**Hand-over after the visit: radio-controlled tracked slope mower, battery-driven, with a flail head in front**

The customer is a specialist maker of grounds-care machines who sells through dealers. Contractors and councils want their people off road banks and dykes. The plan is 150 machines a year. Build cost should stay under €9,000, for a retail price of about €18,000.

**Work**
- Drive, stop and stand on turf banks of 40 degrees, in any direction. Top speed 3 km/h.
- Cut a swath of at least 750 mm. Cutting height adjustable from 25 mm or lower to at least 70 mm.
- The operator raises the head from the transmitter. Lowered, it follows the ground. Raised, it stays up without power. Allow for 5 kg of wet grass on it.
- 48 V supply, 4.8 kW of motors in all. At least an hour of light grass on a charge. The battery must lift out by hand.

**Getting there**
- Through a 1.2 m gateway, and into a trailer box 2.0 m long and 0.8 m high.
- At most 220 kg ready to work, for the dealers' loading ramps.
- Lashing points at both ends. With a flat battery it must still be possible to free the machine and winch it off a bank.

**Safety**
- Stop functions to ISO 13849, category 3. Every drive is cut off within 1 s of losing the radio signal, and the rotor stands still within 3 s of a stop.
- A fixed barrier at least 170 mm ahead of the blades, and cover against thrown stones all round.

**Environment and service**
- Rain, mud, wet grass, stones and hidden stumps. IP44.
- Dealers repair with hand tools. Wearing parts must be sizes that any trade counter stocks.

**Design reasoning**

**1. What a 40-degree bank asks**

Counted piece by piece, guards included, I get about 200 kg, still to be weighed; the specification carries that. I size with 205 kg, wet grass included.
- Climbing: 205 × 9.81 × (sin 40° + 0.1 cos 40°) = 1,450 N. Half of that on a sprocket radius of 86 mm is 62 N m a side.
- Standing across the slope: the tracks reach 400 mm from the centreline, so the centre of mass must lie below 400 / tan 40° = 477 mm. The drives sit at 140–175 mm, the battery's middle at 343 mm. Nose downhill, over the idlers 338 mm ahead, the limit is 403 mm, less 1.2 mm for each millimetre that the head draws the centre of mass ahead of the track centre; where it lies has still to be worked out.

**2. Balancing a head that hangs out in front**

The head weighs about 51 kg. A battery amidships would leave it unbalanced. At the tail, 435 mm behind the track centre, the 19 kg battery gives 81 N m against it, and lifts out under a hinged lid.

The body is a folded 2 mm steel tub, 450 mm wide, between the tracks. A tube frame would need a floor and walls as well. Two 40 × 30 × 2 cross tubes carry the track beams.

**3. Driving and holding on the slope**

In-line gearmotors don't fit: two motors with brakes, 220 mm each, take 440 of the tub's 446 mm before any gears. I choose right-angle 48:1 units, with the motors lying lengthwise.
- Speed: 4,500 / 48 = 94 rpm; nine teeth of 60 mm pitch make 540 mm a turn, so 3.0 km/h.
- Torque: 68 N m rated, 120 peak, against 62.
- Brake: 2.5 × 48 = 120 N m, against 56 to stand at 40 degrees.

Each sprocket shaft has its own two 6205 bearings in a housing, so track tension stays out of the gearbox. One knob at the stern frees both brakes for winching. Its switch blocks driving and mowing meanwhile.

**4. Keeping the track on when backing uphill**

In reverse the pulling run passes round the idler and loads it with twice one track's pull: 2 × 725 = 1,450 N on the climb, and 2 × 120 / 0.086 = 2.8 kN against the full brake. A spring of 8 mm wire would give 72 N/mm × 21 mm = 1.5 kN; past that the track goes slack, can jump its sprocket and let the machine run downhill. The 9 mm wire gives 141 N/mm × 21 mm = 3.0 kN, too close to 2.8 for a spring's tolerance; its load must be measured and set at the adjuster.

That costs some drag, and bearing life: the outer 6205 of each drive carries 5.2 kN, for some 3,400 hours at full speed; climbing forwards, 6.5 kN and 1,700 hours. The idler can recoil 20 mm, where the spring pushes with 5.8 kN; the adjuster's bracket runs 72 mm along the beam to spread it. Running the adjuster back allows 40 mm for fitting the track.

The idler has a steel rim because it runs on the track's steel links. The rollers run on rubber, so they are aluminium, waisted and drilled to save mass.

**5. A head that lifts, floats and stays up**

An electric screw actuator holds its load but can't float. A hydraulic ram with check valves does both, with a third solenoid that opens both ports to the tank.
- Need: about 200 N m for the head, plus 22 for grass.
- Ram 25/16 at 100 bar: 290 mm² × 10 MPa = 2.9 kN. On its shortest lever, 88 mm, that is 255 N m.
- Range: 11 degrees down, 23 up. The ram's ends are the stops.

Two springs beside the ram pull 480 N each at working height: 2 × 480 × 0.097 = 93 N m. They take weight off the skids in float, which keeps the tracks' nose down uphill.

**6. Cutting with 3 kW**

With two 750 W drives and a 300 W pump, 3 kW remains for the rotor. Driven directly at 4,800 rpm, the 240 mm flail circle would run at 60 m/s. A wedge belt, 118 to 75 mm, brings it to 3,050 rpm and 38 m/s, and raises 6 N m to 9. Thick grass can still overload it, so the tracks slow as its current rises.

Fourteen 66 mm flails at 60 mm pitch cut 846 mm. Four pairs of holes in each skid, on arcs about the lift's pivot, give cuts of 18, 38, 58 and 78 mm with the soles flat.

**7. Stones, feet and stumps**

The hood is steel, with a folded beam closing its rear slope to a box. A 40 × 30 × 2 bar in S355 stands with its front face 193 mm ahead of the flails. It is carried by the skids, so its height stays the same at every cut. A spread load of 5 kN gives about 235 MPa at its screw holes. One stump near the middle gives about 460, past S355's 355, so the bar needs a heavier section. That blow, 140 mm below the hitch at the highest cut, adds 8.1 kN to the 1.1 kN in the stay that sets the head's pitch. Tower and cranks are sized for 9.2 kN. The rock tube isn't: 4.6 kN × 185 mm on 2,500 mm³ gives 340 MPa before torsion; it must be larger. Rubber curtain, apron and flap close the gaps.

**8. Rain, cables and the stop chain**

A sealed hull would trap the motors' heat. The covers only shed rain, the tub drains, and each electric unit is sealed itself. A fan draws air through.

The stop chain has two channels. Stop button, release switch and radio relays lie in series in each, independent of the processor. The relays open 0.5 s after the signal is lost. Both channels drop two contactors in series, because one alone could weld shut and leave the motors live. Their mirror contacts show a weld, and the machine then doesn't start.

The 20 mm cutter cable hangs in one bow behind the right lift arm. I estimate its tightest bend at 77 mm. A moving rubber cable needs about 100, five diameters, so the bow must be wider.

**9. What €9,000 allows**

Moulded covers would look smoother, but a €60,000 tool set over three years costs €133 a machine. Folded and welded 2 mm aluminium needs no tool. The same rule settles the rest: no castings or mouldings of our own.

**Making**
- Chassis, head, skids: S235, with the guard's bar and arms in S355; laser-cut, folded, welded, powder coated.
- Covers, trays, control box: aluminium 5052, laser-cut and folded; closed seams TIG welded.
- Rollers, drive housings, pulleys: 6061, turned, anodised.
- Drive shafts, sprocket hubs, pivot shaft: C45, turned. Sprockets: C45, laser-cut, hardened.
- Roller axles: S355, because the waist carries the bolt's 35 kN on 151 mm², 232 MPa.
- Flails: 42CrMo4, cut, bent, hardened, ground.
- Rotor: welded, straightened, journals ground in line, then balanced.
- Bought: tracks, gearmotors, cutter motor, hydraulics, battery, controllers, 6204, 6205 and UCF205 bearings, XPA 925 belt.

**Order of assembly**
1. Weld the chassis. Fit ram, springs and lift frame.
2. Fit rollers, adjusters and idler forks, then gearmotors, housings and sprockets. Lever the tracks on and tension them.
3. Fit brake release and belly hatch.
4. Build the head and pin it on. Fit pulleys, belt and case.
5. Fit power pack, electrics shelf and battery.
6. Fit front cover, valve, tail wall and lid.

For service, two quick couplings part the valve from the pack, so the front cover comes off without losing oil.

**Check against the brief**
- 40 degrees: brake met straight up and down, 120 N m against 56. Torque not shown: 68 against 62 leaves little for the tight tracks' drag, to be measured before the gearmotors are settled. Turning, grip and tipping to be tested.
- 3 km/h: met, 3.0.
- Swath and heights: met, 846 mm; 18 to 78 mm, or 25 to 85 on new 5 mm soles.
- Lift with 5 kg: met by calculation, 255 N m against 222. Float and hold: valves laid out; to be tested.
- 48 V, 4.8 kW: met, 2 × 750 + 3,000 + 300 W.
- One hour: 3.2 kWh allows 3.2 kW on average; to be tested.
- Battery out by hand: met; 19 kg, two handles, after two clamp screws and three plugs.
- Gateway and trailer: met; 1,033 wide, 1,777 long, about 700 high over the hose.
- 220 kg: about 200, to be weighed.
- Lashing: met; two eyes at each end. Winching: the brakes can be freed; the drag of the gearboxes is to be tested.
- Category 3: met in layout; if one contactor welds shut, the other still cuts the motors off, and the next start is refused. Still to be validated. 1 s: laid out; to be tested.
- Rotor stop: estimated under 2 s; to be tested.
- Barrier: met, 193 mm. Stumps: missed; bar and rock tube need strengthening. Stone cover: to be tested.
- IP44: to be tested.
- Stock sizes: met for bearings, belt and seals; to be checked for the tracks; missed for flails, skids, sprockets, rollers and idlers, which are our own pieces. Flails must become a stock pattern that keeps to the 240 mm circle and overlaps at 60 mm pitch, with the rotor's lugs and balance to suit; one has still to be found. Skids need bolted soles of stock flat bar, at most 5 mm thick: the lift's pivot is 324 mm from their rear edge and 440 from the rotor, so the flails rise 5 × 440 / 324 = 6.8 mm, of 25 − 18 = 7 allowed. How to hold them has still to be worked out: a screw head sunk in 5 mm is ground off before the sole is worn through, and then no key turns it. May the sprockets, rollers and idlers, which must fit the track, stay special? Hand tools: met; the wheel and drive bearings need a press, so rollers, idlers and drive spindles are stocked as bolt-on exchange units, bearings fitted.
- €9,000: not costed; every piece must be priced first. Tool-free sheet metal and bought drives serve it.

Weak spot I accept: the cutter has less power than an engine-driven flail. One I don't:
- The cutter cable passes a hose with about 2 mm to spare; chafed through, it can set the oil alight. A clip must keep the two apart through the whole lift. Its place, and the cable's bend with it, have still to be worked out.

The model that follows has no such clip, no stock flails and no skid soles yet. All three must be in before its release, with the stronger bar and rock tube and the wider bow.

design.py (build123d, millimetres) builds the pieces and their assembly, and ends with product, the parts list, where each made piece names the folder of its shop programs. Its other words: bodies: what moves as one, the first standing still; joins: how the copies of a body hold; joints: a tree, each at 0 in the pose drawn; stops: copies that meet at the end of a range; loops: pins that close a linkage; couples: gears, screws, belts and cables; rolls: how it runs on the floor; springs: their two ends; cables: drawn only; order: each copy with the way it comes from, and how far; show: about six seconds of the product at work; along: threaded on before the wire is fixed; yearly: how many are made in a year; spec: the ratings, loads, sizes and flows of such a product; drives: what moves each axis; tools: tool points with their payload. Part 1 of 6:

FILE: design.py
"""Tracked slope mower with a front flail head. x runs toward the tail, y to the machine's right, z up from the ground."""
import math

from build123d import *


SIDES = (-1, 1)  # left, right
PITCH = {4: 0.7, 5: 0.8, 6: 1, 8: 1.25, 10: 1.5, 12: 1.75, 16: 2}
CLEAR = {4: 4.5, 5: 5.5, 6: 6.6, 8: 9, 10: 11, 12: 12.5, 16: 17}
SKIN = 2  # covers, tub, deck and hood
PLATE = 4  # strap, nose plate, head sides and skids
LUG = 6
SEAM = 0.6  # gap between two flanges of one blank; the weld that closes it is not drawn
PLAY = 1  # of what goes between two folded or welded cheeks; its bolt draws them up

# Tracks: 150 x 60 x 33
TRACK_Y = 325
TRACK_W = 150
TRACK_PITCH = 60
TRACK_LINKS = 33
CARCASS = 6  # each side of the cords
TREAD_H = 14
GUIDE_H, GUIDE_IN, GUIDE_W = 20, 14, 16  # guide lugs
WINDOW_L, WINDOW_W = 36, 20  # where a tooth enters the track
IDLER_X, IDLER_Z, IDLER_D, IDLER_W, IDLER_HUB_D = -338, 120, 188, 25, 58  # its rim bridges the windows
IDLER_RIM_T, IDLER_HOLE_D, IDLER_HOLE_R = 6, 36, 60
ROLLER_XS, ROLLER_Z, ROLLER_D = (-150, 40, 230), 71, 90
ROLLER_WAIST_D, ROLLER_WAIST_W, ROLLER_HOLE_D, ROLLER_HOLE_R, ROLLER_HOLES = 44, 64, 13, 34, 10
SPROCKET_X, SPROCKET_Z, SPROCKET_T, TEETH = 358, 140, 12, 9
SPROCKET_R = TEETH * TRACK_PITCH / 2 / math.pi
TOOTH_H, TOOTH_ROOT, TOOTH_TIP = 20, 32, 12
SPROCKET_HOLE_D, SPROCKET_HOLE_R = 22, 63  # one under each tooth

# Wheel bearings 6204 on hollow axles
WHEEL_BEARING = (20, 47, 14)
WHEEL_SEAT_D, AXLE_SEAT_D, COLLAR_BORE = 46.98, 19.98, 19.96  # N7 in the turning wheel, g6 on the standing axle; the collars are pressed on
WHEEL_RELIEF_D, WHEEL_BORE, WHEEL_LIP = 41, 30, 2.5
AXLE_D, AXLE_BORE, AXLE_WAIST_D, AXLE_SHOULDER_L = 25, 13, 19, 4
COLLAR_L, COLLAR_D, SHIELD_D, SHIELD_T = 6, 27, 56, 2

# Track beams and tensioners
BEAM_T, BEAM_IN, BEAM_TOP, BEAM_LOW = 3, 130, 121, 45
BEAM_FRONT, BEAM_REAR, BEAM_SLANT = -378, 252, 22
BEAM_SLOT_W, BEAM_SLOT_END = 100, -196
BEAM_WINDOW_X, BEAM_WINDOW = 10, (160, 64)  # mud falls out from under the spring
RIB_XS, RIB_LOW, RIB_NOTCH = (-203, 112), 58, (32, 33)  # tie a beam's legs where the cross tubes meet it
FORK_IN, FORK_EYE_R, FORK_BACK_X, FORK_BACK_H = 60, 22, -228, 46
ROLLER_SPAN, IDLER_SPAN = BEAM_IN - PLAY, FORK_IN - PLAY
RECOIL, FORK_TRAVEL = 20, 40  # until the spring seats meet; until the fork meets its guide
GUIDE_TUBE, GUIDE_L, STEM_TUBE, STEM_L, TUBE_WALL, TUBE_R = 50, 100, 45, 158, 2, 4
FORK_Z = BEAM_TOP + GUIDE_TUBE / 2
GUIDE_X = FORK_BACK_X + FORK_TRAVEL
YOKE_INSET, YOKE_RIM, YOKE_TOE, YOKE_LAP = 5, 10, 5, 14  # a yoke over each end of the guide takes the idler's load out to the beam's legs
SEAT_D, SEAT_T, SEAT_SPIGOT_D, SEAT_SPIGOT_L, SEAT_HOLE_D, SEAT_HOLE_L = 45, 8, 28, 22, 16.5, 25
SPRING_D, SPRING_WIRE, SPRING_COILS, SPRING_FREE, SPRING_L = 48, 9, 8, 154, 133  # 3.0 kN as fitted, more than a track pulls on its idler against the full brake
SPRING_X = FORK_BACK_X + STEM_L + SEAT_T
SEAT_NOSE_D, SEAT_NOSE_L = 16, (SPRING_L - RECOIL) / 2
ADJUSTER_L, BRACKET_X, BRACKET_W, BRACKET_L = 130, 162, 50, 72  # runs back 61: 21 unload the spring, and 40 let the track's guide lugs over the idler

# Chassis
TUB_Y, TUB_FLOOR, TUB_FRONT, TUB_TOE, TUB_CHIN, TUB_HEEL, TUB_REAR = 225, 72, -318, -245, 132, 475, 583
DECK_Z, DECK_RIM = 305, 25
DECK_TOP = DECK_Z + SKIN
BAY_FRONT, BAY_STEP, BAY_REAR, BAY_Y, BAY_LEFT = -190, 302, 545, 195, -85
CROSS_XS, CROSS_Z, CROSS_W, CROSS_H = (-215, 112), 97, 40, 30
CROSS_Y = TRACK_Y - BEAM_IN / 2 - BEAM_T
DRIVE_PLATE_L, DRIVE_PLATE_LOW, DRIVE_PLATE_TOP, DRIVE_PLATE_R = 190, 62, 70, 25
DRIVE_PLATE_HOLE_Z, DRIVE_PLATE_HOLE_D, DRIVE_PLATE_SIDE_X, DRIVE_PLATE_SIDE_D = 105, 52, 66, 28
HOSE_HOLE_Y, HOSE_HOLE_Z, HOSE_HOLE_D = 105, 262, 30
RAM_WINDOW_W, RAM_WINDOW_H, RAM_WINDOW_Z = 24, 46, 250  # passes only the ram's rod and eye
HATCH_X, HATCH, HATCH_T, HATCH_LAP, HATCH_SCREWS = 45, (470, 376), 3, 22, 4  # in the belly: to motors, brakes and ram, and to clean the tub
STERN_SLOT, STERN_SLOTS, STERN_SLOT_PITCH, STERN_SLOT_Z = (300, 8), 5, 16, 255  # air in, past the track motors
AIR_WAYS = (((-260, 0), (84, 340)), ((200, -162), (165, 84)))  # and up through the deck to the fan
EYE_AT, EYE_D, EYE_R, EYE_LAP, FRONT_EYE_AT = (585, 215), 26, 24, 85, (34, 20)  # to tow and lash it, two at each end
RELEASE_Z, RELEASE_TRAVEL, RELEASE_BUSH_L = 175, 15, 30  # knob that frees both track brakes for towing
RELEASE_SWITCH, RELEASE_SWITCH_Z = (30, 26, 40), -12  # behind the knob: open while it is pulled, so that nothing runs with the brakes freed

# Final drive, measured outward from the housing's flange face
DRIVE_Y = TUB_Y + LUG
DRIVE_BEARING = (25, 52, 15)  # 6205
DRIVE_BEARING_ZS = (-3, 48)
DRIVE_SEAT_D, JOURNAL_D, KEYED_D = 51.98, 25.01, 24.98  # N7, k5, g6
SPIGOT_D, SPIGOT_L, DRIVE_PCD = 80, 11, 100
HOUSING_FLANGE_D, HOUSING_FLANGE_T, HOUSING_D, HOUSING_L, HOUSING_BORE = 120, 12, 68, 73, 46
SPACER_D, SHAFT_COLLAR_D, SHAFT_COLLAR_L, SHAFT_IN = 32, 32, 6, -79
HUB_Z, HUB_L, HUB_NOSE_D, HUB_FLANGE_D, HUB_FLANGE_T, HUB_BOSS_D, HUB_PCD, HUB_BOLTS = 63, 56, 35, 100, 10, 45, 78, 6
SPROCKET_FACE = TRACK_Y - DRIVE_Y - SPROCKET_T / 2
KEY_W, KEY_H, KEY_SINK, KEY_RISE, KEY_L, DRIVE_KEY_L = 8, 7, 4, 3.3, 25, 50  # DIN 6885 A on a 25 shaft; 85 MPa on a drive key at 120 N m
DRIVE_KEY_ZS = (-50, 90)
END_THREAD = 22  # M10 in the shaft ends
WASHER_T = 2.5
GEARBOX_L, GEARBOX_W, GEARBOX_H, HYPOID, GEAR_RATIO = 120, 110, 150, 35, 48
GEARBOX_Y = TUB_Y - SKIN - GEARBOX_W / 2
TRACK_MOTOR_D, TRACK_MOTOR_END, BRAKE_D, BRAKE_END = 100, -235, 90, -280

# Covers, to their inner faces
NOSE_X, NOSE_Y, TAPER, SIDE_Y = -328, 230, 13, 348
CORNER_X, TAIL_X, TAIL_Y = 412, 593, 274
BROW_Z, SHOULDER_Z, TOP_Z, CROWN_X, BEVEL = 544, 572, 646, -234, 89
KINK_X = NOSE_X + (SIDE_Y - NOSE_Y) / math.tan(math.radians(TAPER))
FLANK_END, WALL_START, WALL_TOP, TRIM_H = 181, 203, 548, 4
STRAP_FRONT, STRAP_REAR, PANEL_GAP = 165, 222, 1.5
LID_CREASE_X = 398
LID_Z = TOP_Z + PLATE
POST_AHEAD, POST_BEHIND, POST_SCREWS = 32, 49, (-15, 33)
POST_Z, POST_SCREW_PITCH = (DECK_TOP + WALL_TOP) / 2, 115
NOSE_FRAME_TOP, NOSE_FRAME_S, NOSE_FRAME_RIM = 535, 135, 48
NOSE_FRAME_WINDOW, NOSE_FRAME_WINDOW_AT = (66, 104), (83, 390)  # in each wing
NOSE_SCREW_Y, NOSE_SCREW_ZS, FLANK_SCREW = 200, (366, 518), (33, 350)
TAIL_SCREW_YS, TAIL_SCREW_Z = (-200, 0, 200), 319
WINDOW_S, WINDOW_LOW, WINDOW_R = (160, 367), 335, 28  # along the left flank
PORT_S, PORT_Z, PORT_D = 420, 490, 82
VENT_X, VENT_Y, VENT_D = -82, 69, 105
LAMP_Y, LAMP_L, LAMP_W, LAMP_BODY_L, LAMP_BODY_W, LAMP_SCREWS = 138, 88, 40, 58, 32, 74
SOCKET_Y, SOCKET_Z, SOCKET_L, SOCKET_W, SOCKET_H, SOCKET_SCREWS, SOCKET_SCREW_Y, SOCKET_HOLE = 78, 412, 96, 40, 36, 82, 11, 34
CLIP_UP, CLIP_Y, CLIP_TURN, CLIP_POST = 114, -20, 25, 20  # up the nose from its brow
POD_FRONT, POD_REAR, POD_Y, POD_TOP, POD_LOW, POD_SLOPE = -263, 13, 333, 634, 425, 48
DUCT_S, DUCT_Z, LOUVRES = (110, 320), (430, 545), 9  # air way behind the pod
HINGE_X, HINGE_Y = STRAP_REAR + PANEL_GAP, 170
STRAP_EAR_L, STRAP_EAR_W = 18, 60  # ahead of each hinge
LATCH_Y, LATCH_Z, LATCH_L, LATCH_H, LATCH_SCREWS = 245, 461, 100, 12, 30
STOP_Y, STOP_Z, STOP_HOLE = 212, 505, 22.3  # stop button on the tail, beside the battery's way out

# Hydraulics. s runs along the left flank, n inward from it.
PACK_S, PACK_N, PACK_D, PACK_LOW, PACK_TOP = 293, 76, 130, 362, 618
PACK_BOLTS, PACK_BOLT_ZS, PACK_PORT_ZS, PACK_LEAD_Z = 70, (440, 530), (478, 518), 578
PORT_THREAD, COUPLER_D, COUPLER_L, NIPPLE_D, NIPPLE_L = 9.7, 20, 40, 18, 28  # G 1/8 flat-face couplings, ISO 16028
CRADLE_T, CRADLE_S, CRADLE_N, CRADLE_TOP = 3, (152, 372), 152, 634
CRADLE_FOOT, CRADLE_HEEL, CRADLE_SCREW_S, CRADLE_SCREW_NS = 31, 12, 19, (72, 126)
DRAIN_S, DRAIN_N, DRAIN_D = (200, 330), 36, 10  # rain runs out of the window here
CRADLE_LIP, WING_N, WING_END, GROMMET_D = 8, 30, 478, 30
VALVE_S, VALVE_W, VALVE_T, VALVE_LOW, VALVE_TOP = 87, 62, 54, 362, 620
VALVE_BLOCK_Z, VALVE_BLOCK_W, VALVE_BLOCK_T, VALVE_SCREWS, VALVE_SCREW_Z = (458, 492), 76, 60, 56, 468
VALVE_SLOT_Z, VALVE_SLOT_W, VALVE_LEAD_Z = (463, 561), 26, 548  # behind the valve, for two hoses and a plug

# Lift
PIVOT = (-380, 165)
ROCK_D, ROCK_WALL, ROCK_L, BUSH_D, BUSH_L, BUSH_FLANGE = 32, 5, 414, 23, 16.5, 1.5
BAR_D, PIVOT_D = 20, 19.96  # f7 in the bushes
PIVOT_L = ROCK_L + 2 * BUSH_FLANGE + 1
PIVOT_SCREW_L, PIVOT_BORE_L = 20, 15  # shoulder screws carry the shaft in shear
PIVOT_SPAN = PIVOT_L + PLAY / 2  # between the lugs, which stay bare and are welded on a gauge
ARM_Y, ARM_T, ARM_R = 195, 8, 28
HITCH_L = 2 * (ARM_Y + ARM_T)
RAM_PIN, RAM_FOOT, STAY_PIN, CRANK_GAP = (-402, 273), (-125, 190), (-420, 320), 22
RAM_PIN_D, RAM_PIN_L, RAM_PIN_GROOVE_D, RAM_PIN_GROOVE_W, RAM_PIN_HOLE, PIN_WASHER_T = 16, 96, 12, 6, 4, 3
RAM_CLIP_Y = CRANK_GAP / 2 + LUG + PIN_WASHER_T + RAM_PIN_HOLE / 2
# A spring each side of the ram pulls 480 N: in float the two carry 94 N m of the head's weight, which holds the tracks' nose down up to 45 degrees
LIFT_SPRING_Y, LIFT_SPRING_D, LIFT_SPRING_WIRE, LIFT_SPRING_COILS, LIFT_SPRING_FREE = 40, 30, 4.5, 39, 231
SPRING_WINDOW = (36, 58)  # in the nose plate
STAY_D, STAY_NECK, STAY_THREAD, STAY_SPACER_D, STAY_SPACER_BORE, TOMMY_D = 25, 42, 28, 25, 16.5, 8
SENSOR_AT, SENSOR_SCREWS = 90, 40  # tilt sensor on the right arm

# Flail head, in its own frame: origin on the rotor's axis, standing 20 degrees nose up
ROTOR_X, ROTOR_Z, HEAD_PITCH = -820, 138, 20
HEAD_Y = 447  # inner face of a side plate
HEAD_OUT = HEAD_Y + PLATE
HOOD = ((-213, 73), (-222, 107), (-30, 146), (108, 128), (187, 61), (201, 22))  # both lips hang about plumb
HOOD_BEAM_DEPTH = 55  # closes the hood's rear facet to a box, which takes the head's pitch to tower and lugs
SIDE_PLATE = ((-228, 62), (-125, -56), (138, -56), (196, 63), (112, 135), (-30, 154), (-228, 114))
SKID_SOLE = ((-224, 8), (-135, -98), (-55, -122), (61, -120), (155, -86), (168, -56))  # its flat lies under the head's weight
SKID_TOP = ((144, -50), (106, 33), (72, 21), (90, -28), (68, -50), (-68, -50), (-130, 12), (-157, 100), (-203, 87), (-203, 52), (-230, 52))
SKID_W, SKID_BOLTS = 32, ((-150, 5), (118, -28))
SKID_STEP, SKID_HOLES = 2.6, 4  # degrees about the lift's pivot: the head rises hole by hole, for cuts of 18, 38, 58 and 78
ROTOR_SLOT = 40
BELT_ANGLE, BELT_C, PULLEY_D, MOTOR_PULLEY_D = 52, 310, 118, 75  # wedge belt XPA 925
MOTOR_AT = (BELT_C * math.cos(math.radians(BELT_ANGLE)), BELT_C * math.sin(math.radians(BELT_ANGLE)))
MOTOR_D, MOTOR_L, MOTOR_NOSE_D, MOTOR_PCD, MOTOR_FLANGE_D, MOTOR_FLANGE_T, MOTOR_BRAKE_L = 125, 158, 45, 130, 148, 20, 30
MOTOR_BOLT_ANGLES = (60, 120, 240, 300)  # from the belt's line: a socket reaches them past pulley and belt
MOTOR_SLIDE = (-20, 10)  # in, to lay the belt on; out, to tension it
JACK_AT, JACK_W, JACK_H = 86, 28, 22  # lug of the screw that draws the motor out
GUSSET_AT, GUSSET_FOOT, GUSSET_TIP, GUSSET_END = 80, 70, 14, 340  # from the box up the motor's ear
CASE_R, CASE_ROTOR_R, CASE_DEPTH, CASE_POSTS, CASE_POST_D, POST_THREAD = 86, 76, 84, (100, 196), 16, 18
PULLEY_L, PULLEY_RIM, PULLEY_HUB_D, PULLEY_RECESS_D, GROOVE_DEPTH = 32, 20, 50, 44, 14
PULLEY_Y = HEAD_OUT + 35.8  # end of the UCF205's inner ring
BELT_Y = HEAD_OUT + 41
MOTOR_PULLEY_Y = BELT_Y + PULLEY_RIM / 2 - PULLEY_L
HITCH_LUG_R, HITCH_LUG_FOOT = 48, ((55, 130), (186, 58))
TOWER_T, TOWER_IN, TOWER_PIN = 3, 94, (140, 343)
TOWER_FOOT_U, TOWER_BROW, TOWER_PEAK, TOWER_BACK, TOWER_HEEL_U = 95, (54, 311), (150, 382), ((166, 345), (140, 300), (160, 220)), 187
HOOD_RIB_Y, HOOD_RIB_SLOT = (TOWER_IN + TOWER_T) / 2, (24, 4)  # two ribs in the box stand under the tower's cheeks, and are welded through slots

# Guards against thrown stones and feet. What hangs free is too short to reach the flails
FLAP_T, FLAP_W, FLAP_DROP, FLAP_STRIP, FLAP_STRIP_T, FLAP_SCREWS, FLAP_PITCH = 4, 876, 70, 26, 3, 6, 165
CHEEK_Y = HEAD_Y - PLATE  # the cheeks lie inside the skids, hold their nuts, and close the sides as the head rises
GUARD_CHEEK = ((-172, 4), (-60, -118), (58, -109), (150, -75), (203, -40), (188, -6), (102, -10), (68, -50), (-68, -50), (-143, 28))

# Front guard, in the machine's frame. The skids carry it, so it keeps its height over the ground at every cut
GUARD_X, GUARD_Z, GUARD_BAR = -1113, 185, (40, 30)
GUARD_T, GUARD_Y, GUARD_BOLTS = 3, CHEEK_Y - PLAY / 2, ((-1003, 210), (-975, 135))
GUARD_ARM = ((-1137, 166), (-1040, 166), (-985, 116), (-959, 127), (-989, 207), (-1002, 294), (-1100, 205), (-1137, 205))
VISOR_T, VISOR_FOOT, VISOR_KNEE, VISOR_TOP = 1.2, (-1112, -1100), (-1010, 272), 287  # roofs the gap between bar and hood
CURTAIN_DROP, CURTAIN_FINGERS, CURTAIN_SLIT = 160, 15, 130  # hangs free from the bar to 10 over the ground, and swings in with the grass
APRON_DROP, APRON_NOTCH = 88, (16, 35)  # hangs from the hood's lip behind the visor, and closes the gap as the head rises

# Rotor
ROTOR_D, ROTOR_WALL, ROTOR_L = 70, 3, 882
STUB_PLUG_D, STUB_PLUG_L, STUB_FLANGE_T, STUB_NECK_D, STUB_CUP_D, STUB_CUP_L = 63.95, 20, 3, 32, 50, 14
STUB_SHOULDER = HEAD_OUT + 1.7 - ROTOR_L / 2
ROTOR_FLOAT = 2  # the drive end places the rotor; the idle end's shoulder stands off its bearing
JOURNAL_STOCK, CENTRE_D, RELIEF_D, RELIEF_W = 0.3, 6, 24.4, 2.5  # the journals are ground between centres once the rotor is welded
WRAP_T, WRAP_SIDE, WRAP_BORE = 12, 90, 73  # anti-wrap rings round the tube's ends
WEIGHT_Y, WEIGHT_T, WEIGHT_H, WEIGHT_ARC = 428, 8, 12, 64
FLAILS, FLAIL_PITCH, FLAIL_PIVOT_R, FLAIL_GAP, FLAIL_LUG_R, FLAIL_LUG_FOOT = 14, 60, 57, 32, 14, 40
FLAIL_T, FLAIL_EYE_R, FLAIL_EYE_W, FLAIL_W, FLAIL_CURL = 3, 6.25, 30, 66, 270
FLAIL_SHANK, FLAIL_BEND, FLAIL_BEND_R, FLAIL_BLADE, FLAIL_EDGE, FLAIL_LAND = 40, 55, 8, 26, 25, 0.5

# Electrics
SHELF_T, SHELF_X, SHELF_Y = 3, (-210, 298), (-108, 228)
SHELF_TOP = DECK_TOP + SHELF_T
BAY_SCREW_Y = 213
SHELF_SCREWS = ((-196, -97), (142, -97), (-196, BAY_SCREW_Y), (100, BAY_SCREW_Y))
SHELF_GROMMETS = ((22, -60), (22, 60))
EAR_T, SOCKET_RISE = 4, 12
CONTROLLER_X, CONTROLLER_YS = -95, (-45, 55, 155)
CONTROLLER, FUSE_BLOCK, CONTACTOR, MAIN_FUSE, CONVERTER, RECEIVER = (150, 84, 48), (70, 130, 38), (58, 58, 60), (34, 90, 32), (70, 60, 32), (28, 110, 50)
CUTTER_CONTROLLER, SHELF_WINDOW = (150, 84, 62), (126, 62)  # the air in the tub cools each controller from below
FUSE_BLOCK_AT, CONTACTOR_AT, MAIN_FUSE_AT, CONVERTER_AT, RECEIVER_AT = (85, -20), (197, -60), (274, -20), (197, 6), (283, 120)
SECOND_CONTACTOR_AT = (40, 112)  # in series with the first, in case that one welds shut
BOX_AT, BOX, BOX_FEET, BUFFER_H, STANDOFF_H = (193, 128), (116, 166, 68), (84, 120), 15, 20
BOX_Z = SHELF_TOP + BUFFER_H + SKIN
GLAND_YS, GLAND_Z, SEAL_T = (-57, -19, 19, 57), 46, 1
RIM_T, RIM_W, RIM_EAR, BOX_SCREW_PITCH = 3, 8, 22, (146, 100)
FOAM_T, FOAM_GAP = 6, 4  # closed-cell foam, and what it is squeezed to
BOX_LID_Z, BOARD_Z = BOX[2] + RIM_T + FOAM_GAP, SEAL_T + STANDOFF_H
BOARD, BOARD_T, BOARD_HOLE, HEADER_X = (100, 142), 1.6, 4.3, -22
BATTERY_X, BATTERY, TRAY_Z, TRAY_LIP, TRAY_WING, PAD_T = 435, (200, 378, 190), 245, 25, 228, 3
TRAY_Y, TRAY_L, TRAY_SCREW_XS, CLAMP_W = 191, 204, (-85, 0, 85), 40
CLAMP_PAD, CLAMP_PAD_Y, LOOM_Y = (36, 50), 158, 236
BATTERY_TOP = TRAY_Z + PAD_T + BATTERY[2]


# Bought units
PLUGS = {  # spigot diameter, grip length, angle of the coding groove: no plug goes into a socket of another kind
    "Plus": (16, 16, 90), "Minus": (16, 16, 270), "Power": (16, 16, 180), "Motor": (20, 20, 135), "Cutter supply": (26, 22, 225), "Cutter": (28, 22, 110),
    "Signal": (10, 14, 180), "Bus": (10, 14, 100), "Tap": (10, 14, 260), "Coax": (7, 12, 220),
}
PLUG_DEPTH = 9
TERMINAL_BOX, TERMINAL_X = (40, 50, 28), -190
WHEEL_D, WHEEL_Y, OUTPUT_D, PINION_D, MOTOR_SHAFT_D, AIR_GAP_D = 96, (10, 26), 40, 18, 15, 57
CUTTER_GAP_D, CUTTER_STACK = 71, (-127, -37)
CUTTER_BOX, CUTTER_BOX_AT, CUTTER_BOX_TURN = (48, 44, 80), (75, 0, -24), 15  # terminal box at the motor's flange end, turned back from the belt's line
CUTTER_SOCKET_AT, CUTTER_SOCKET_CANT = (80, 0, -84), 30  # its socket leans toward the nose, so that the cable hangs in one wide bow behind the lift arm
PACK_MOTOR_D, PACK_MANIFOLD, PACK_PAD_W = 120, (490, 524), 90
LAMP_T, LAMP_DEPTH, SOCKET_T, SOCKET_GLAND = 6, 22, 4, (-56, 0, 20)
ISOLATOR_D, ISOLATOR_T, ISOLATOR_DEPTH, ISOLATOR_SCREWS, AERIAL_Y, AERIAL_Z = 45, 5, 40, 68, 130, 460
ELBOW_H, ELBOW_L, RAM_PORT_Z, RAM_PORT_XS = 13, 30, 27.5, (35, 111)
LATCH_BAR_D, LATCH_BAR_X, LATCH_PLATE_W, TRIM_START, TRIM_LIP = 14, LATCH_L + 13.7, 44, 234, 6
GRUB_ANGLES, GRUB_Z, GRUB_L = (-100, 20), 30.8, 5  # in the UCF205's inner ring
FLAIL_HANG = 33  # turns a flail's weight straight out from the rotor

# Fasteners: across flats or diameter, and height
HEX = {4: (7, 3.2), 5: (8, 4.7), 6: (10, 5.2), 10: (16, 8.4), 12: (18, 10.8), 16: (24, 14.8)}
HEX_HEAD, THIN_NUT, LOCK_NUT = {12: 7.5, 16: 10}, {12: 6, 16: 8}, {4: 5, 5: 6.2, 6: 7, 10: 11.4, 16: 19.6}
BUTTON_HEAD, CAP_HEAD = {4: (7.6, 2.2, 2.5), 5: (9.5, 2.75, 3), 6: (10.5, 3.3, 4)}, {6: (10, 6, 5), 8: (13, 8, 6)}
FLANGE_HEAD = {8: (13, 8.1, 18), 10: (15, 9.2, 22.3)}
WELD_NUT = {6: (10, 5), 8: (14, 6.5), 12: (19, 9.5), 16: (24, 13)}
CLINCH, CLINCH_BODY = {4: 5.4, 5: 6.4, 6: 8.7}, {4: (7.9, 2), 5: (8.7, 2), 6: (11, 4)}

# Catalogue parts
FLANGE_BEARING_UNIT_A = 95  # side of the flange
FLANGE_BEARING_UNIT_W = 68  # hub diameter at the flange
FLANGE_BEARING_UNIT_E = 70  # bolt spacing
FLANGE_BEARING_UNIT_HOLE = 12  # bolt hole
FLANGE_BEARING_UNIT_G = 14  # flange thickness
FLANGE_BEARING_UNIT_HUB = 27  # height of the housing
FLANGE_BEARING_UNIT_I = 16  # height of the bearing's middle
FLANGE_BEARING_UNIT_BORE = 25  # shaft diameter
FLANGE_BEARING_UNIT_SEAT = 52  # ball seat of the insert
FLANGE_BEARING_UNIT_B = 34.1  # inner ring's length
FLANGE_BEARING_UNIT_SHORT = 14.3  # inner ring from the middle to its short end
FLANGE_BEARING_UNIT_BO = 17  # insert's outer ring width
FLANGE_BEARING_UNIT_RIM = 33.7  # inner ring's outside

HYDRAULIC_CYLINDER_BORE = 25  # bore
HYDRAULIC_CYLINDER_ROD = 16  # rod diameter
HYDRAULIC_CYLINDER_CLOSED = 247  # from pin to pin, closed
HYDRAULIC_CYLINDER_STROKE = 60  # its two ends are the lift's stops
HYDRAULIC_CYLINDER_TUBE = 35  # tube's outside diameter
HYDRAULIC_CYLINDER_PIN = 16  # pin diameter
HYDRAULIC_CYLINDER_EYE = 32  # eye's or fork's outside diameter
HYDRAULIC_CYLINDER_EYE_W = 20  # width of the eye or fork, along the pin
HYDRAULIC_CYLINDER_SLOT = 0  # gap in the fork (0 = an eye)
HYDRAULIC_CYLINDER_NECK = 20.0  # from a pin to the shoulder behind it
HYDRAULIC_CYLINDER_BASE = 11  # thickness of the base
HYDRAULIC_CYLINDER_PISTON = 20  # length of the piston
HYDRAULIC_CYLINDER_GLAND = 47.0  # length of the gland that guides the rod
HYDRAULIC_CYLINDER_PORT = 13.2  # port thread's outside diameter

EMERGENCY_STOP_D = 22  # threaded body in the hole
EMERGENCY_STOP_COLLAR = 29.5  # collar diameter
EMERGENCY_STOP_COLLAR_H = 11  # collar height
EMERGENCY_STOP_HEAD = 40  # mushroom head diameter
EMERGENCY_STOP_HEAD_H = 19  # head height
EMERGENCY_STOP_RISE = 39  # head's top above the panel, without a key
EMERGENCY_STOP_TRAVEL = 5  # travel to the latch
EMERGENCY_STOP_KEY_D = 0  # lock barrel in the head, 0 for twist release
EMERGENCY_STOP_PANEL = SKIN  # panel thickness that it is drawn for
EMERGENCY_STOP_MAX_PANEL = 5  # thickest panel
EMERGENCY_STOP_NUT = 29  # fixing ring diameter
EMERGENCY_STOP_NUT_H = 6  # fixing ring height
EMERGENCY_STOP_DEEP = 47  # depth behind the panel's front, without solder tabs
EMERGENCY_STOP_BLOCK_W = 10  # width of one contact block
EMERGENCY_STOP_BLOCK_L = 38  # length of the contact blocks
EMERGENCY_STOP_BLOCKS = 2  # contact blocks side by side
EMERGENCY_STOP_SCREW = 5.5  # head of a terminal screw, turned from behind (0: solder tabs)
EMERGENCY_STOP_TERM_W = 0  # solder tab's width (0: screw terminals)
EMERGENCY_STOP_TERM_T = 0  # solder tab's thickness
EMERGENCY_STOP_TERM_L = 0  # solder tab's length

TORQUE_HINGE_L = 60  # length along the pin
TORQUE_HINGE_W = 60  # width, open flat
TORQUE_HINGE_T = 7  # leaf thickness
TORQUE_HINGE_K = 16  # barrel diameter
TORQUE_HINGE_PIN = 8  # pin diameter
TORQUE_HINGE_HAND = 1  # 1 left: the fixed leaf at the left, seen from the front with the longer barrel at the bottom; -1 right
TORQUE_HINGE_SPLIT = 37.2  # length of the fixed leaf's barrel
TORQUE_HINGE_PX = 36  # screw pitch across the pin
TORQUE_HINGE_PY = 36  # screw pitch along the pin
TORQUE_HINGE_HOLE = 6.4  # screw hole
TORQUE_HINGE_SINK = 12.8  # countersink diameter

FAN_S = 120  # side of the square frame
FAN_T = 25  # depth of the frame
FAN_P = 105  # pitch of the four screw holes
FAN_HOLE = 4.3  # screw hole
FAN_FL = 4  # thickness of each of the two flanges
FAN_BORE = 115.6  # air duct's inner diameter
FAN_HUB = 42  # rotor hub's diameter
FAN_BLADES = 7  # blades
FAN_ARMS = 4  # struts that hold the motor
FAN_ARM = 3.4  # depth of the struts
FAN_WIRE = 1.5  # lead's outer diameter

SHAFT_SEAL_D = HUB_NOSE_D  # shaft diameter
SHAFT_SEAL_OD = 52  # outer diameter, of the housing's bore
SHAFT_SEAL_W = 7  # width
SHAFT_SEAL_DUST = 1  # dust lips: 0 for type A, 1 for type AS

ROD_END_D = 16  # bore in the ball (H7)
ROD_END_TH = 16  # thread
ROD_END_PITCH = 2  # thread pitch
ROD_END_B = 21  # ball width
ROD_END_C = 15  # eye width
ROD_END_HEAD = 42  # eye diameter
ROD_END_BALL = 28.58  # ball diameter
ROD_END_H = 66  # ball's centre to the end of the stud
ROD_END_TL = 40  # thread length

V_BELT_W = 12.7  # width across the top
V_BELT_H = 10  # height
V_BELT_PITCH_H = 2.8  # pitch line below the top
V_BELT_ANGLE = 34  # angle between the flanks, as it bends into the grooves
V_BELT_D1 = PULLEY_D  # pitch diameter of pulley 1
V_BELT_D2 = MOTOR_PULLEY_D  # pitch diameter of pulley 2
V_BELT_C = BELT_C  # distance between the pulleys' axes

P_CLIP_D = 10  # diameter of the cable, pipe or hose that it holds
P_CLIP_W = 12  # width of the steel band
P_CLIP_T = 0.8  # thickness of the band
P_CLIP_LINER = 1.5  # thickness of the rubber under the band
P_CLIP_BEND = 1.5  # inner radius of the upper leg's bend
P_CLIP_HOLE = 5.3  # screw hole
P_CLIP_HX = 13.0  # from the bundle's axis to the screw
P_CLIP_END = 19.0  # from the bundle's axis to the legs' end
P_CLIP_RUN = 5.34  # straight rubber on the lower leg
P_CLIP_ARC = 285  # how far the rubber goes round the loop
P_CLIP_WIDE = 14.4  # width over the rubber

R_CLIP_D = 3.2  # wire diameter
R_CLIP_L = 60  # length overall
R_CLIP_PIN = RAM_PIN_D  # diameter of the pin that the drawn clip sits on

SHOULDER_SCREW_D = 12  # shoulder diameter, h8
SHOULDER_SCREW_L = 40  # shoulder length, +0.25 / 0
SHOULDER_SCREW_M = 10  # thread, major diameter
SHOULDER_SCREW_PITCH = 1.5  # thread pitch
SHOULDER_SCREW_B = 16  # thread length below the shoulder, neck included
SHOULDER_SCREW_NECK = 7.91  # neck diameter between thread and shoulder
SHOULDER_SCREW_NECKW = 3  # neck length, without thread
SHOULDER_SCREW_RELIEF = 2  # grinding relief under the head, where the shoulder doesn't guide
SHOULDER_SCREW_HEAD = 18  # head diameter
SHOULDER_SCREW_K = 8  # head height
SHOULDER_SCREW_HEX = 6  # hexagon socket, across flats
SHOULDER_SCREW_SOCKET = 4.9  # socket depth

PARALLEL_KEY_B = KEY_W  # width
PARALLEL_KEY_H = KEY_H  # height
PARALLEL_KEY_CHAMFER = 0.3  # chamfer of the long edges

FLANGED_BUSH_COMPOSITE_BORE = BAR_D  # shaft diameter
FLANGED_BUSH_COMPOSITE_OD = BUSH_D  # housing bore
FLANGED_BUSH_COMPOSITE_L = BUSH_L  # length in all, flange included
FLANGED_BUSH_COMPOSITE_FLANGE = 30  # flange diameter
FLANGED_BUSH_COMPOSITE_WALL = BUSH_FLANGE  # wall and flange thickness
FLANGED_BUSH_COMPOSITE_CH = 0.6  # length of the 20 degree lead-in outside

RUBBER_BUFFER_D = 15  # diameter
RUBBER_BUFFER_H = BUFFER_H  # height over the plates, without studs
RUBBER_BUFFER_THREAD = 4  # thread, major diameter
RUBBER_BUFFER_PLATE = 1.5  # thickness of the plates
RUBBER_BUFFER_LOW_STUD = [10]  # stud below the lower plate, none in kind C
RUBBER_BUFFER_LOW_NUT = []  # depth of the tapped hole in the lower plate, none in kinds A and B
RUBBER_BUFFER_TOP_STUD = [10]  # stud above the upper plate, none in kinds B and C
RUBBER_BUFFER_TOP_NUT = []  # depth of the tapped hole in the upper plate, none in kind A

CABLE_GLAND_D = 20  # entry thread, major diameter
CABLE_GLAND_TL = 9  # length of the entry thread, from the hexagon
CABLE_GLAND_RING = 1  # sealing ring under the hexagon, squeezed
CABLE_GLAND_S = 25  # spanner size of body and dome nut
CABLE_GLAND_H = 27  # height above the panel, tightened
CABLE_GLAND_HEX = 6.5  # top of the body's hexagon above the panel
CABLE_GLAND_NECK = 21.2  # neck inside the dome nut
CABLE_GLAND_SEAL = 17.2  # outside of the seal
CABLE_GLAND_CMAX = 13  # thickest cable
CABLE_GLAND_NS = 26  # spanner size of the locknut
CABLE_GLAND_NT = 6  # thickness of the locknut
CABLE_GLAND_PANEL = SKIN  # panel between sealing ring and locknut, as drawn

HEXAGON_STANDOFF_M = 4  # thread, major diameter
HEXAGON_STANDOFF_L = STANDOFF_H  # length
HEXAGON_STANDOFF_AF = 7  # width across flats
HEXAGON_STANDOFF_DEPTH = 10.0  # thread depth from each end; half of L where it runs right through


UP = (Align.CENTER, Align.CENTER, Align.MIN)
DOWN = (Align.CENTER, Align.CENTER, Align.MAX)
X, Y, Z = Vector(1, 0, 0), Vector(0, 1, 0), Vector(0, 0, 1)


def seat(point, way, across=None):
    """A place whose z points along way."""
    return Plane(origin=point, z_dir=way, x_dir=across or (X if abs(Vector(way).normalized().X) < 1e-6 else Vector(way).cross(Z))).location


def polar(r, angle):
    return r * math.cos(math.radians(angle)), r * math.sin(math.radians(angle))


def inset(points, by):
    """A counter-clockwise polygon with each edge moved inward; by is one distance or one for each edge."""
    points = [Vector(p) for p in points]
    by = by if isinstance(by, list) else [by] * len(points)
    ways = [(b - a).normalized() for a, b in zip(points, points[1:] + points[:1])]
    corners = []
    for k, point in enumerate(points):
        u, v = ways[k - 1], ways[k]
        sine = u.cross(v).Z
        corners.append(point + (v * by[k - 1] - u * by[k]) / sine if abs(sine) > 1e-6 else point + Z.cross(v) * by[k])
    return [(p.X, p.Y) for p in corners]


def folded(panels, t, r):
    """Sheet metal from flat panels, given by their corners on one face of the sheet. The sheet lies on the side from which the first panel runs
    counter-clockwise. A panel is bent from the first earlier one that shares an edge with it; other shared edges stay open as seams."""
    panels = [[Vector(p) for p in panel] for panel in panels]
    edges = lambda k: list(zip(panels[k], panels[k][1:] + panels[k][:1]))
    find = lambda k, a, b: next((i for i, (c, d) in enumerate(edges(k)) if (a - c).length + (b - d).length < 0.01), None)
    normal = lambda k: sum((a.cross(b) for a, b in edges(k)), Vector()).normalized()
    trims, bends = [[0] * len(panel) for panel in panels], []
    for k in range(1, len(panels)):
        if any(find(k, a, b) is not None for j in range(k) for a, b in edges(j)):
            panels[k].reverse()
        shared = [(j, i, find(k, b, a), (b - a).normalized()) for j in range(k) for i, (a, b) in enumerate(edges(j)) if find(k, b, a) is not None]
        for j, i, m, way in shared[1:]:
            trims[j][i] = trims[k][m] = SEAM / 2
        j, i, m, way = shared[0]
        angle = math.atan2(normal(j).cross(normal(k)).dot(way), normal(j).dot(normal(k)))
        trims[j][i] = trims[k][m] = (r if angle > 0 else r + t) * math.tan(abs(angle) / 2)
        bends.append((j, i, k, m, way, angle))
    bent = {(j, i) for j, i, *_ in bends} | {(k, m) for _, _, k, m, *_ in bends}
    solids, ends = [], {}
    for k, panel in enumerate(panels):
        plane = Plane(origin=panel[0], z_dir=normal(k))
        corners = [plane.from_local_coords(p) for p in inset([tuple(plane.to_local_coords(p))[:2] for p in panel], trims[k])]
        outline, count = [], len(corners)
        for i, corner in enumerate(corners):  # a relief where two bends meet
            relief = 1.5 * t if (k, i) in bent and (k, (i - 1) % count) in bent else 0
            before, after = (corner + (corners[n % count] - corner).normalized() * relief for n in (i - 1, i + 1))
            outline += [before, after] if relief else [corner]
            ends[k, i, 0], ends[k, (i - 1) % count, 1] = after, before
        solids.append(Solid.extrude(Face(Wire.make_polygon(outline)), normal(k) * t))
    for j, i, k, m, way, angle in bends:
        start, n = ends[j, i, 0], normal(j)
        a = start + way * max(0, (ends[k, m, 1] - start).dot(way))
        b = start + way * min((ends[j, i, 1] - start).dot(way), (ends[k, m, 0] - start).dot(way))
        axis = Axis(a - n * r, way) if angle > 0 else Axis(a + n * (r + t), -way)
        solids.append(Solid.revolve(Face(Wire.make_polygon([a, b, b + n * t, a + n * t])), math.degrees(abs(angle)), axis))
    return solids[0].fuse(*solids[1:]).clean()


def strip(profile, start, end, along):
    """The panels of a sheet of one section: profile is a run of points, drawn out from start to end along a direction."""
    points = [Vector(p) for p in profile]
    return [[a + along * start, b + along * start, b + along * end, a + along * end] for a, b in zip(points, points[1:])]


def hull(*circles):
    """The outline round circles (x, y, r), listed counter-clockwise; r = 0 is a corner."""
    pairs = list(zip(circles, circles[1:] + circles[:1]))
    normals = [math.degrees(math.atan2(b[1] - a[1], b[0] - a[0]) - math.acos((a[2] - b[2]) / math.dist(a[:2], b[:2]))) for a, b in pairs]
    on = lambda circle, angle: Vector(circle[:2]) + Vector(polar(circle[2], angle))
    edges = []
    for k, (a, b) in enumerate(pairs):
        if a[2]:
            edges.append(Edge.make_three_point_arc(on(a, normals[k - 1]), on(a, normals[k - 1] + (normals[k] - normals[k - 1]) % 360 / 2), on(a, normals[k])))
        edges.append(Edge.make_line(on(a, normals[k]), on(b, normals[k])))
    return Face(Wire(edges))


def drill_point(d):
    return d / 2 / math.tan(math.radians(59))


def tapped(d, depth):
    """The room of a blind tapped hole with its pilot and lead-in, from z = 0 down."""
    core, bottom = (d - PITCH[d]) / 2, depth + 3 * PITCH[d]
    section = [(0, 0), (d / 2 + 0.5, 0), (d / 2, -0.5), (d / 2, -depth), (core, -depth), (core, -bottom), (0, -bottom - drill_point(2 * core))]
    return Solid.revolve(Face(Wire.make_polygon([(r, 0, z) for r, z in section])), 360, Axis.Z)


def pierce(places, d, t=SKIN):
    """Holes through a sheet, square to it at each place."""
    with Locations(*places):
        Cylinder(d / 2, 2 * t + 1, mode=Mode.SUBTRACT)


def rims(part, *spots):
    """The round edges about z at each (diameter, z)."""
    return [e for e in part.edges().filter_by(GeomType.CIRCLE) if any(abs(2 * e.radius - d) < 0.005 and (e.arc_center - Z * z).length < 0.005 for d, z in spots)]


def rod(d, low, high, mode=Mode.ADD):
    with Locations((0, 0, low)):
        Cylinder(d / 2, high - low, align=UP, mode=mode)


def keyway(z, length=KEY_L):
    """A closed seat for the key, on the +x side of a 25 shaft."""
    return Solid.extrude(seat((12.5 - KEY_SINK, 0, z), X, Z) * hull((KEY_W / 2 - length / 2, 0, KEY_W / 2), (length / 2 - KEY_W / 2, 0, KEY_W / 2)), X * KEY_H)


def keyed_bore(length):
    """A 25 H7 bore with its keyway, from z = 0."""
    return Solid.make_cylinder(12.5, length).fuse(Solid.make_box(12.5 + KEY_RISE, KEY_W, length, Plane((0, -KEY_W / 2, 0))))


def half_width(x):
    return NOSE_Y + (x - NOSE_X) * math.tan(math.radians(TAPER))


def flank(s, n, z, side=-1):
    """The point s along a tapered flank and n inside its inner face."""
    cos, sin = polar(1, TAPER)
    return Vector(NOSE_X + s * cos + n * sin, side * (NOSE_Y + s * sin - n * cos), z)


def on_flank(s, n, z, side=-1):
    """A place there, with z pointing outward and x toward the tail."""
    return seat(flank(s, n, z, side), flank(0, -1, 0, side) - flank(0, 0, 0, side), flank(1, 0, 0, side) - flank(0, 0, 0, side))


def on_hood(u):
    """The height of the hood's outer face, in the head's frame."""
    outer = inset(HOOD[::-1], -SKIN)[::-1]
    return next(a[1] + (b[1] - a[1]) * (u - a[0]) / (b[0] - a[0]) for a, b in zip(outer[1:], outer[2:]) if a[0] <= u <= b[0])


def xz(point, y=0):
    return Vector(point[0], y, point[1])


def on_stern(z):
    """A place on the tub's slanted stern, with z pointing outward and x across."""
    foot, head = xz((TUB_HEEL, TUB_FLOOR)), xz((TUB_REAR, DECK_Z))
    return seat(foot + (head - foot) * ((z - TUB_FLOOR) / (DECK_Z - TUB_FLOOR)), Y.cross(head - foot), Y)


def ram_angle(length):
    """The angle at the lift's pivot between the ram's pins, when they are so far apart."""
    crank, foot = math.dist(PIVOT, RAM_PIN), math.dist(PIVOT, RAM_FOOT)
    return math.degrees(math.acos((crank**2 + foot**2 - length**2) / (2 * crank * foot)))


ALONG, INWARD = flank(1, 0, 0) - flank(0, 0, 0), flank(0, 1, 0) - flank(0, 0, 0)
HEAD = Location((ROTOR_X, 0, ROTOR_Z), (0, HEAD_PITCH, 0))
in_head = lambda point, y=0: (HEAD * Pos(xz(point, y))).position
HITCH = in_head(MOTOR_AT)
to_head = lambda point: (HEAD.inverse() * Pos(xz(point))).position
ARM_L = (HITCH - xz(PIVOT)).length
ARM = Plane(origin=xz(PIVOT), x_dir=HITCH - xz(PIVOT), z_dir=-Y).location
STAY_WAY = (in_head(TOWER_PIN) - xz(STAY_PIN)).normalized()
STAY_L = (in_head(TOWER_PIN) - xz(STAY_PIN)).length - 2 * STAY_NECK
RAM_WAY = (xz(RAM_PIN) - xz(RAM_FOOT)).normalized()
RAM = Plane(origin=xz(RAM_FOOT), x_dir=RAM_WAY, z_dir=Y.cross(RAM_WAY)).location
RAM_L = math.dist(RAM_PIN, RAM_FOOT)
LIFT_SPRING_L = RAM_L + RAM_PIN_GROOVE_D + LIFT_SPRING_WIRE
RAM_ENDS = (HYDRAULIC_CYLINDER_CLOSED, HYDRAULIC_CYLINDER_CLOSED + HYDRAULIC_CYLINDER_STROKE)
LIFT, DROP = [math.trunc(100 * (ram_angle(RAM_L) - ram_angle(end))) / 100 for end in RAM_ENDS]  # 23 degrees up, 11 down
NOSE_UP = Vector(CROWN_X - NOSE_X, 0, TOP_Z - BROW_Z).normalized()
NOSE_OUT = Y.cross(NOSE_UP) * -1
on_lip = lambda edge, bend: Plane(origin=xz(edge), x_dir=-Y, z_dir=(xz(edge) - xz(bend)).cross(Y)).location  # y runs down the flap
FRONT_LIP, REAR_LIP = on_lip(HOOD[0], HOOD[1]), on_lip(HOOD[-1], HOOD[-2]) * Pos(0, 0, SKIN)  # the faces that apron and flap lie on
BELT_WAY, BELT_SIDE = xz(polar(1, BELT_ANGLE)), xz(polar(1, BELT_ANGLE + 90))
BOX_WAY = (xz(HOOD[4]) - xz(HOOD[3])).normalized()  # down the hood's rear facet
BOX_IN, BOX_TOP, BOX_HEEL = Y.cross(BOX_WAY), xz(HOOD[3]) + BOX_WAY * 1.5, xz(HOOD[4]) - BOX_WAY * 2 * SKIN
BOX_FOLD = BOX_HEEL + BOX_IN * HOOD_BEAM_DEPTH

# Places that a hole and its fastener share
NOSE_SCREWS = [seat((NOSE_X, side * NOSE_SCREW_Y, z), -X) for side in SIDES for z in NOSE_SCREW_ZS]
FLANK_SCREWS = [on_flank(FLANK_SCREW[0], 0, FLANK_SCREW[1], side) for side in SIDES]
POST_SCREW_ZS = [POST_Z + k * POST_SCREW_PITCH / 2 for k in SIDES]
KINK_S = (KINK_X - NOSE_X) / math.cos(math.radians(TAPER))
FRONT_POST_SCREWS = [on_flank(KINK_S + POST_SCREWS[0], 0, z, side) for side in SIDES for z in POST_SCREW_ZS]
REAR_POST_SCREWS = [seat((KINK_X + POST_SCREWS[1], side * SIDE_Y, z), Y * side) for side in SIDES for z in POST_SCREW_ZS]
TAIL_SCREWS = [seat((TAIL_X, y, TAIL_SCREW_Z), X) for y in TAIL_SCREW_YS]
VALVE_BOLTS = [on_flank(VALVE_S + k * VALVE_SCREWS / 2, 0, VALVE_SCREW_Z) for k in SIDES]
CRADLE_SCREWS = [Pos(flank(s + k * CRADLE_SCREW_S, n, DECK_TOP)) for s, k in zip(CRADLE_S, SIDES) for n in CRADLE_SCREW_NS]
PACK_SCREWS = [on_flank(PACK_S + k * PACK_BOLTS / 2, CRADLE_N, z) for z in PACK_BOLT_ZS for k in SIDES]
TRAY_SCREWS = [Pos(BATTERY_X + x, side * BAY_SCREW_Y, DECK_TOP) for x in TRAY_SCREW_XS for side in SIDES]
DECK_SCREWS = [Pos(x, y, DECK_TOP) for x, y in SHELF_SCREWS] + CRADLE_SCREWS + TRAY_SCREWS
LAMPS = [seat(Vector(NOSE_X + CROWN_X, 2 * side * LAMP_Y, BROW_Z + TOP_Z) / 2 + NOSE_OUT * SKIN, NOSE_OUT, NOSE_UP) for side in SIDES]
LAMP_BOLTS = [lamp * Pos(k * LAMP_SCREWS / 2, 0, 0) for lamp in LAMPS for k in SIDES]
SOCKET = seat((NOSE_X - SKIN, SOCKET_Y, SOCKET_Z), -X, Z)

SOCKET_BOLTS = [SOCKET * Pos(SOCKET_SCREWS / 2, k * SOCKET_SCREW_Y, 0) for k in SIDES]
FAN_BOLTS = [Pos(VENT_X + i * FAN_P / 2, VENT_Y + k * FAN_P / 2, TOP_Z + SKIN) for i in SIDES for k in SIDES]
CLIP_FOOT = seat(Vector(NOSE_X, CLIP_Y, BROW_Z) + NOSE_UP * CLIP_UP + NOSE_OUT * SKIN, NOSE_OUT, NOSE_UP) * Rot(0, 0, CLIP_TURN)
CLIP, CLIP_BOLT = CLIP_FOOT * Pos(0, 0, CLIP_POST), CLIP_FOOT * Pos(P_CLIP_HX, 0, 0)
HINGES = [Pos(HINGE_X, side * HINGE_Y, LID_Z) for side in SIDES]
HINGE_BOLTS = [hinge * Pos(i * TORQUE_HINGE_PX / 2, k * TORQUE_HINGE_PY / 2, 0) for i in SIDES for hinge in HINGES for k in SIDES]  # strap, then lid
LATCHES = [seat((TAIL_X + SKIN, side * LATCH_Y, LATCH_Z), X, Z) for side in SIDES]
LATCH_BOLTS = [latch * Pos(x, k * LATCH_SCREWS / 2, 0) for x in (0, LATCH_L) for latch in LATCHES for k in SIDES]  # anchors, then keepers
STOP = seat((TAIL_X + SKIN, STOP_Y, STOP_Z), X, Z)
ISOLATOR = on_flank(PORT_S, WING_N, PORT_Z)
AERIAL = seat((TAIL_X + SKIN, AERIAL_Y, AERIAL_Z), X, Z)
RELEASE = on_stern(RELEASE_Z) * Pos(0, 0, SKIN)
ISOLATOR_BOLTS = [ISOLATOR * Pos(0, k * ISOLATOR_SCREWS / 2, 0) for k in SIDES]
UNITS = [((CONTROLLER_X, y), size) for y, size in zip(CONTROLLER_YS, (CONTROLLER, CONTROLLER, CUTTER_CONTROLLER))]
UNITS += [(FUSE_BLOCK_AT, FUSE_BLOCK), (CONTACTOR_AT, CONTACTOR), (CONVERTER_AT, CONVERTER), (MAIN_FUSE_AT, MAIN_FUSE), (RECEIVER_AT, RECEIVER), (SECOND_CONTACTOR_AT, CONTACTOR)]
ears = lambda size: [(k * (size[0] / 2 + 8), 0) if size[0] > 40 else (0, k * (size[1] / 2 + 8)) for k in SIDES]
UNIT_SCREWS = [Pos(x + dx, y + dy, SHELF_TOP) for (x, y), size in UNITS for dx, dy in ears(size)]
BOX_FOOT_XY = [(i * BOX_FEET[0] / 2, k * BOX_FEET[1] / 2) for i in SIDES for k in SIDES]
BOX_SCREWS = [Pos(i * BOX_SCREW_PITCH[0] / 2, k * BOX_SCREW_PITCH[1] / 2) for i in SIDES for k in SIDES]  # outside the gasket
GLANDS = [seat((-BOX[0] / 2 - SKIN, y, GLAND_Z), -X) for y in GLAND_YS]
HUB_HOLES = [polar(HUB_PCD / 2, 30 + 360 / HUB_BOLTS * k) for k in range(HUB_BOLTS)]
DRIVE_HOLES = [polar(DRIVE_PCD / 2, 45 + 90 * k) for k in range(4)]
BEARING_BOLTS = [(i * FLANGE_BEARING_UNIT_E / 2, k * FLANGE_BEARING_UNIT_E / 2) for i in SIDES for k in SIDES]
MOTOR_BOLTS = [tuple(Vector(MOTOR_AT) + Vector(polar(MOTOR_PCD / 2, BELT_ANGLE + angle)))[:2] for angle in MOTOR_BOLT_ANGLES]
FLAP_BOLT_Y = -FLAP_STRIP / 2 - 2
FLAP_BOLTS = [Pos((k - (FLAP_SCREWS - 1) / 2) * FLAP_PITCH, FLAP_BOLT_Y, 0) for k in range(FLAP_SCREWS)]
HATCH_SPAN = [size + HATCH_LAP for size in HATCH]
HATCH_HOLES = [(HATCH_X + HATCH_SPAN[0] * (k / (HATCH_SCREWS - 1) - 0.5), side * HATCH_SPAN[1] / 2) for k in range(HATCH_SCREWS) for side in SIDES]
HATCH_HOLES += [(HATCH_X + k * HATCH_SPAN[0] / 2, 0) for k in SIDES]
VALVE_SLOT = Plane(on_flank(VALVE_S, 0, sum(VALVE_SLOT_Z) / 2))


# Chassis
def make_tub():
    y = TUB_Y - SKIN
    section = [(TUB_FRONT, TUB_CHIN), (TUB_TOE, TUB_FLOOR), (TUB_HEEL, TUB_FLOOR), (TUB_REAR, DECK_Z)]
    chin, floor, stern = strip([xz(p) for p in section], y, -y, Y)
    with BuildPart() as tub:
        add(folded([floor, chin, stern, *([xz(p, side * y) for p in (*section, (TUB_FRONT, DECK_Z))] for side in SIDES)], SKIN, SKIN))
        with BuildSketch(Plane.XZ):
            with Locations(*[(x, CROSS_Z) for x in CROSS_XS]):
                RectangleRounded(CROSS_W + 0.4, CROSS_H + 0.4, TUBE_R)
            with Locations((SPROCKET_X, SPROCKET_Z)):
                Circle(SPIGOT_D / 2 + 0.5)
                with Locations(*DRIVE_HOLES):
                    Circle(CLEAR[8] / 2)
        extrude(amount=TUB_Y, both=True, mode=Mode.SUBTRACT)
        with BuildSketch(Plane.XY.offset(TUB_FLOOR)):
            with Locations((HATCH_X, 0)):
                RectangleRounded(*HATCH, 20)
            with Locations(*HATCH_HOLES):
                Circle(CLEAR[6] / 2)
        extrude(amount=-SKIN, mode=Mode.SUBTRACT)
        with BuildSketch(Plane(on_stern(STERN_SLOT_Z))):
            with GridLocations(0, STERN_SLOT_PITCH, 1, STERN_SLOTS):
                SlotOverall(*STERN_SLOT)
        extrude(amount=SKIN, mode=Mode.SUBTRACT)
        pierce([RELEASE], CLEAR[12])
        pierce([Pos(TUB_HEEL - 30, 0, TUB_FLOOR)], 12)  # drain
    return tub.part


def make_hatch():
    with BuildPart() as hatch:
        with BuildSketch():
            with Locations((HATCH_X, 0)):
                RectangleRounded(*[span + HATCH_LAP for span in HATCH_SPAN], 12)
                with GridLocations(HATCH[0] - 60, HATCH[1] - 120, 2, 2):
                    SlotOverall(60, 12, 90, mode=Mode.SUBTRACT)  # drains
            with Locations(*HATCH_HOLES):
                Circle(CLEAR[6] / 2, mode=Mode.SUBTRACT)
        extrude(amount=-HATCH_T)
    return hatch.part


def make_tow_eye():
    with BuildPart() as eye:
        with BuildSketch(Plane.XZ):
            add(hull((0, 0, EYE_R), (-EYE_LAP, 0, EYE_R)))
            Circle(EYE_D / 2, mode=Mode.SUBTRACT)
        extrude(amount=PLATE / 2, both=True)
    return eye.part


def make_nose_plate():
    with BuildPart() as plate:
        with BuildSketch(Plane.YZ):
            with Locations((0, (TUB_CHIN + DECK_Z) / 2)):
                Rectangle(2 * TUB_Y, DECK_Z - TUB_CHIN)
            with Locations((0, RAM_WINDOW_Z)):
                RectangleRounded(RAM_WINDOW_W, RAM_WINDOW_H, 4, mode=Mode.SUBTRACT)
                with GridLocations(2 * LIFT_SPRING_Y, 0, 2, 1):
                    RectangleRounded(*SPRING_WINDOW, 16, mode=Mode.SUBTRACT)
            with Locations(*[(side * HOSE_HOLE_Y, HOSE_HOLE_Z) for side in SIDES]):
                Circle(HOSE_HOLE_D / 2, mode=Mode.SUBTRACT)
        extrude(amount=-PLATE)
    return plate.part


def make_drive_plate():
    x, y, top = DRIVE_PLATE_L / 2 - DRIVE_PLATE_R, DRIVE_PLATE_R - DRIVE_PLATE_LOW, DECK_Z - SPROCKET_Z
    with BuildPart() as plate:
        with BuildSketch(Plane.XZ):  # it reaches up to the deck, which takes the sprocket's overhang
            add(hull((-x, y, DRIVE_PLATE_R), (x, y, DRIVE_PLATE_R), (DRIVE_PLATE_TOP / 2, top, 0), (-DRIVE_PLATE_TOP / 2, top, 0)))
            Circle(SPIGOT_D / 2 + 0.15, mode=Mode.SUBTRACT)
            with Locations((0, DRIVE_PLATE_HOLE_Z)):
                Circle(DRIVE_PLATE_HOLE_D / 2, mode=Mode.SUBTRACT)
            with Locations(*[(k * DRIVE_PLATE_SIDE_X, y / 2) for k in SIDES]):
                Circle(DRIVE_PLATE_SIDE_D / 2, mode=Mode.SUBTRACT)
            with Locations(*DRIVE_HOLES):
                Circle(CLEAR[8] / 2, mode=Mode.SUBTRACT)
        extrude(amount=LUG / 2, both=True)
    return plate.part


def box_tube(w, h, length):
    with BuildPart() as tube:
        with BuildSketch():
            RectangleRounded(w, h, TUBE_R)
            RectangleRounded(w - 2 * TUBE_WALL, h - 2 * TUBE_WALL, TUBE_R - TUBE_WALL, mode=Mode.SUBTRACT)
        extrude(amount=length)
    return tube.part


def make_cross_tube():
    with BuildPart() as tube:
        add(box_tube(CROSS_W, CROSS_H, 2 * CROSS_Y))
        pierce([seat((0, CROSS_H / 2, CROSS_Y), Y)], 5)  # vent for welding
    return tube.part


def make_deck():
    half = [(TAIL_X, TAIL_Y), (CORNER_X, SIDE_Y), (KINK_X, SIDE_Y), (NOSE_X, NOSE_Y)]
    plan = inset(half + [(x, -y) for x, y in half[::-1]], [2 * SKIN] * 7 + [SKIN])  # posts and nose frame lap on the rim
    floor = [(x, y, DECK_TOP) for x, y in plan]
    with BuildPart() as deck:
        add(folded([floor[::-1], *strip(floor + floor[:1], 0, DECK_RIM - SKIN, Z)], SKIN, SKIN))
        with BuildSketch(Plane.XY.offset(DECK_Z)) as bay:
            Polygon((BAY_FRONT, BAY_LEFT), (BAY_STEP, BAY_LEFT), (BAY_STEP, -BAY_Y), (BAY_REAR, -BAY_Y), (BAY_REAR, BAY_Y), (BAY_FRONT, BAY_Y), align=None)
            fillet(bay.vertices(), 6)
            for spot, size in AIR_WAYS:
                with Locations(spot):
                    RectangleRounded(*size, 20)
        extrude(amount=SKIN, mode=Mode.SUBTRACT)
        pierce(DECK_SCREWS + TAIL_SCREWS, CLEAR[6])
        pierce([Pos(flank(s, DRAIN_N, DECK_TOP)) for s in DRAIN_S], DRAIN_D)
    return deck.part
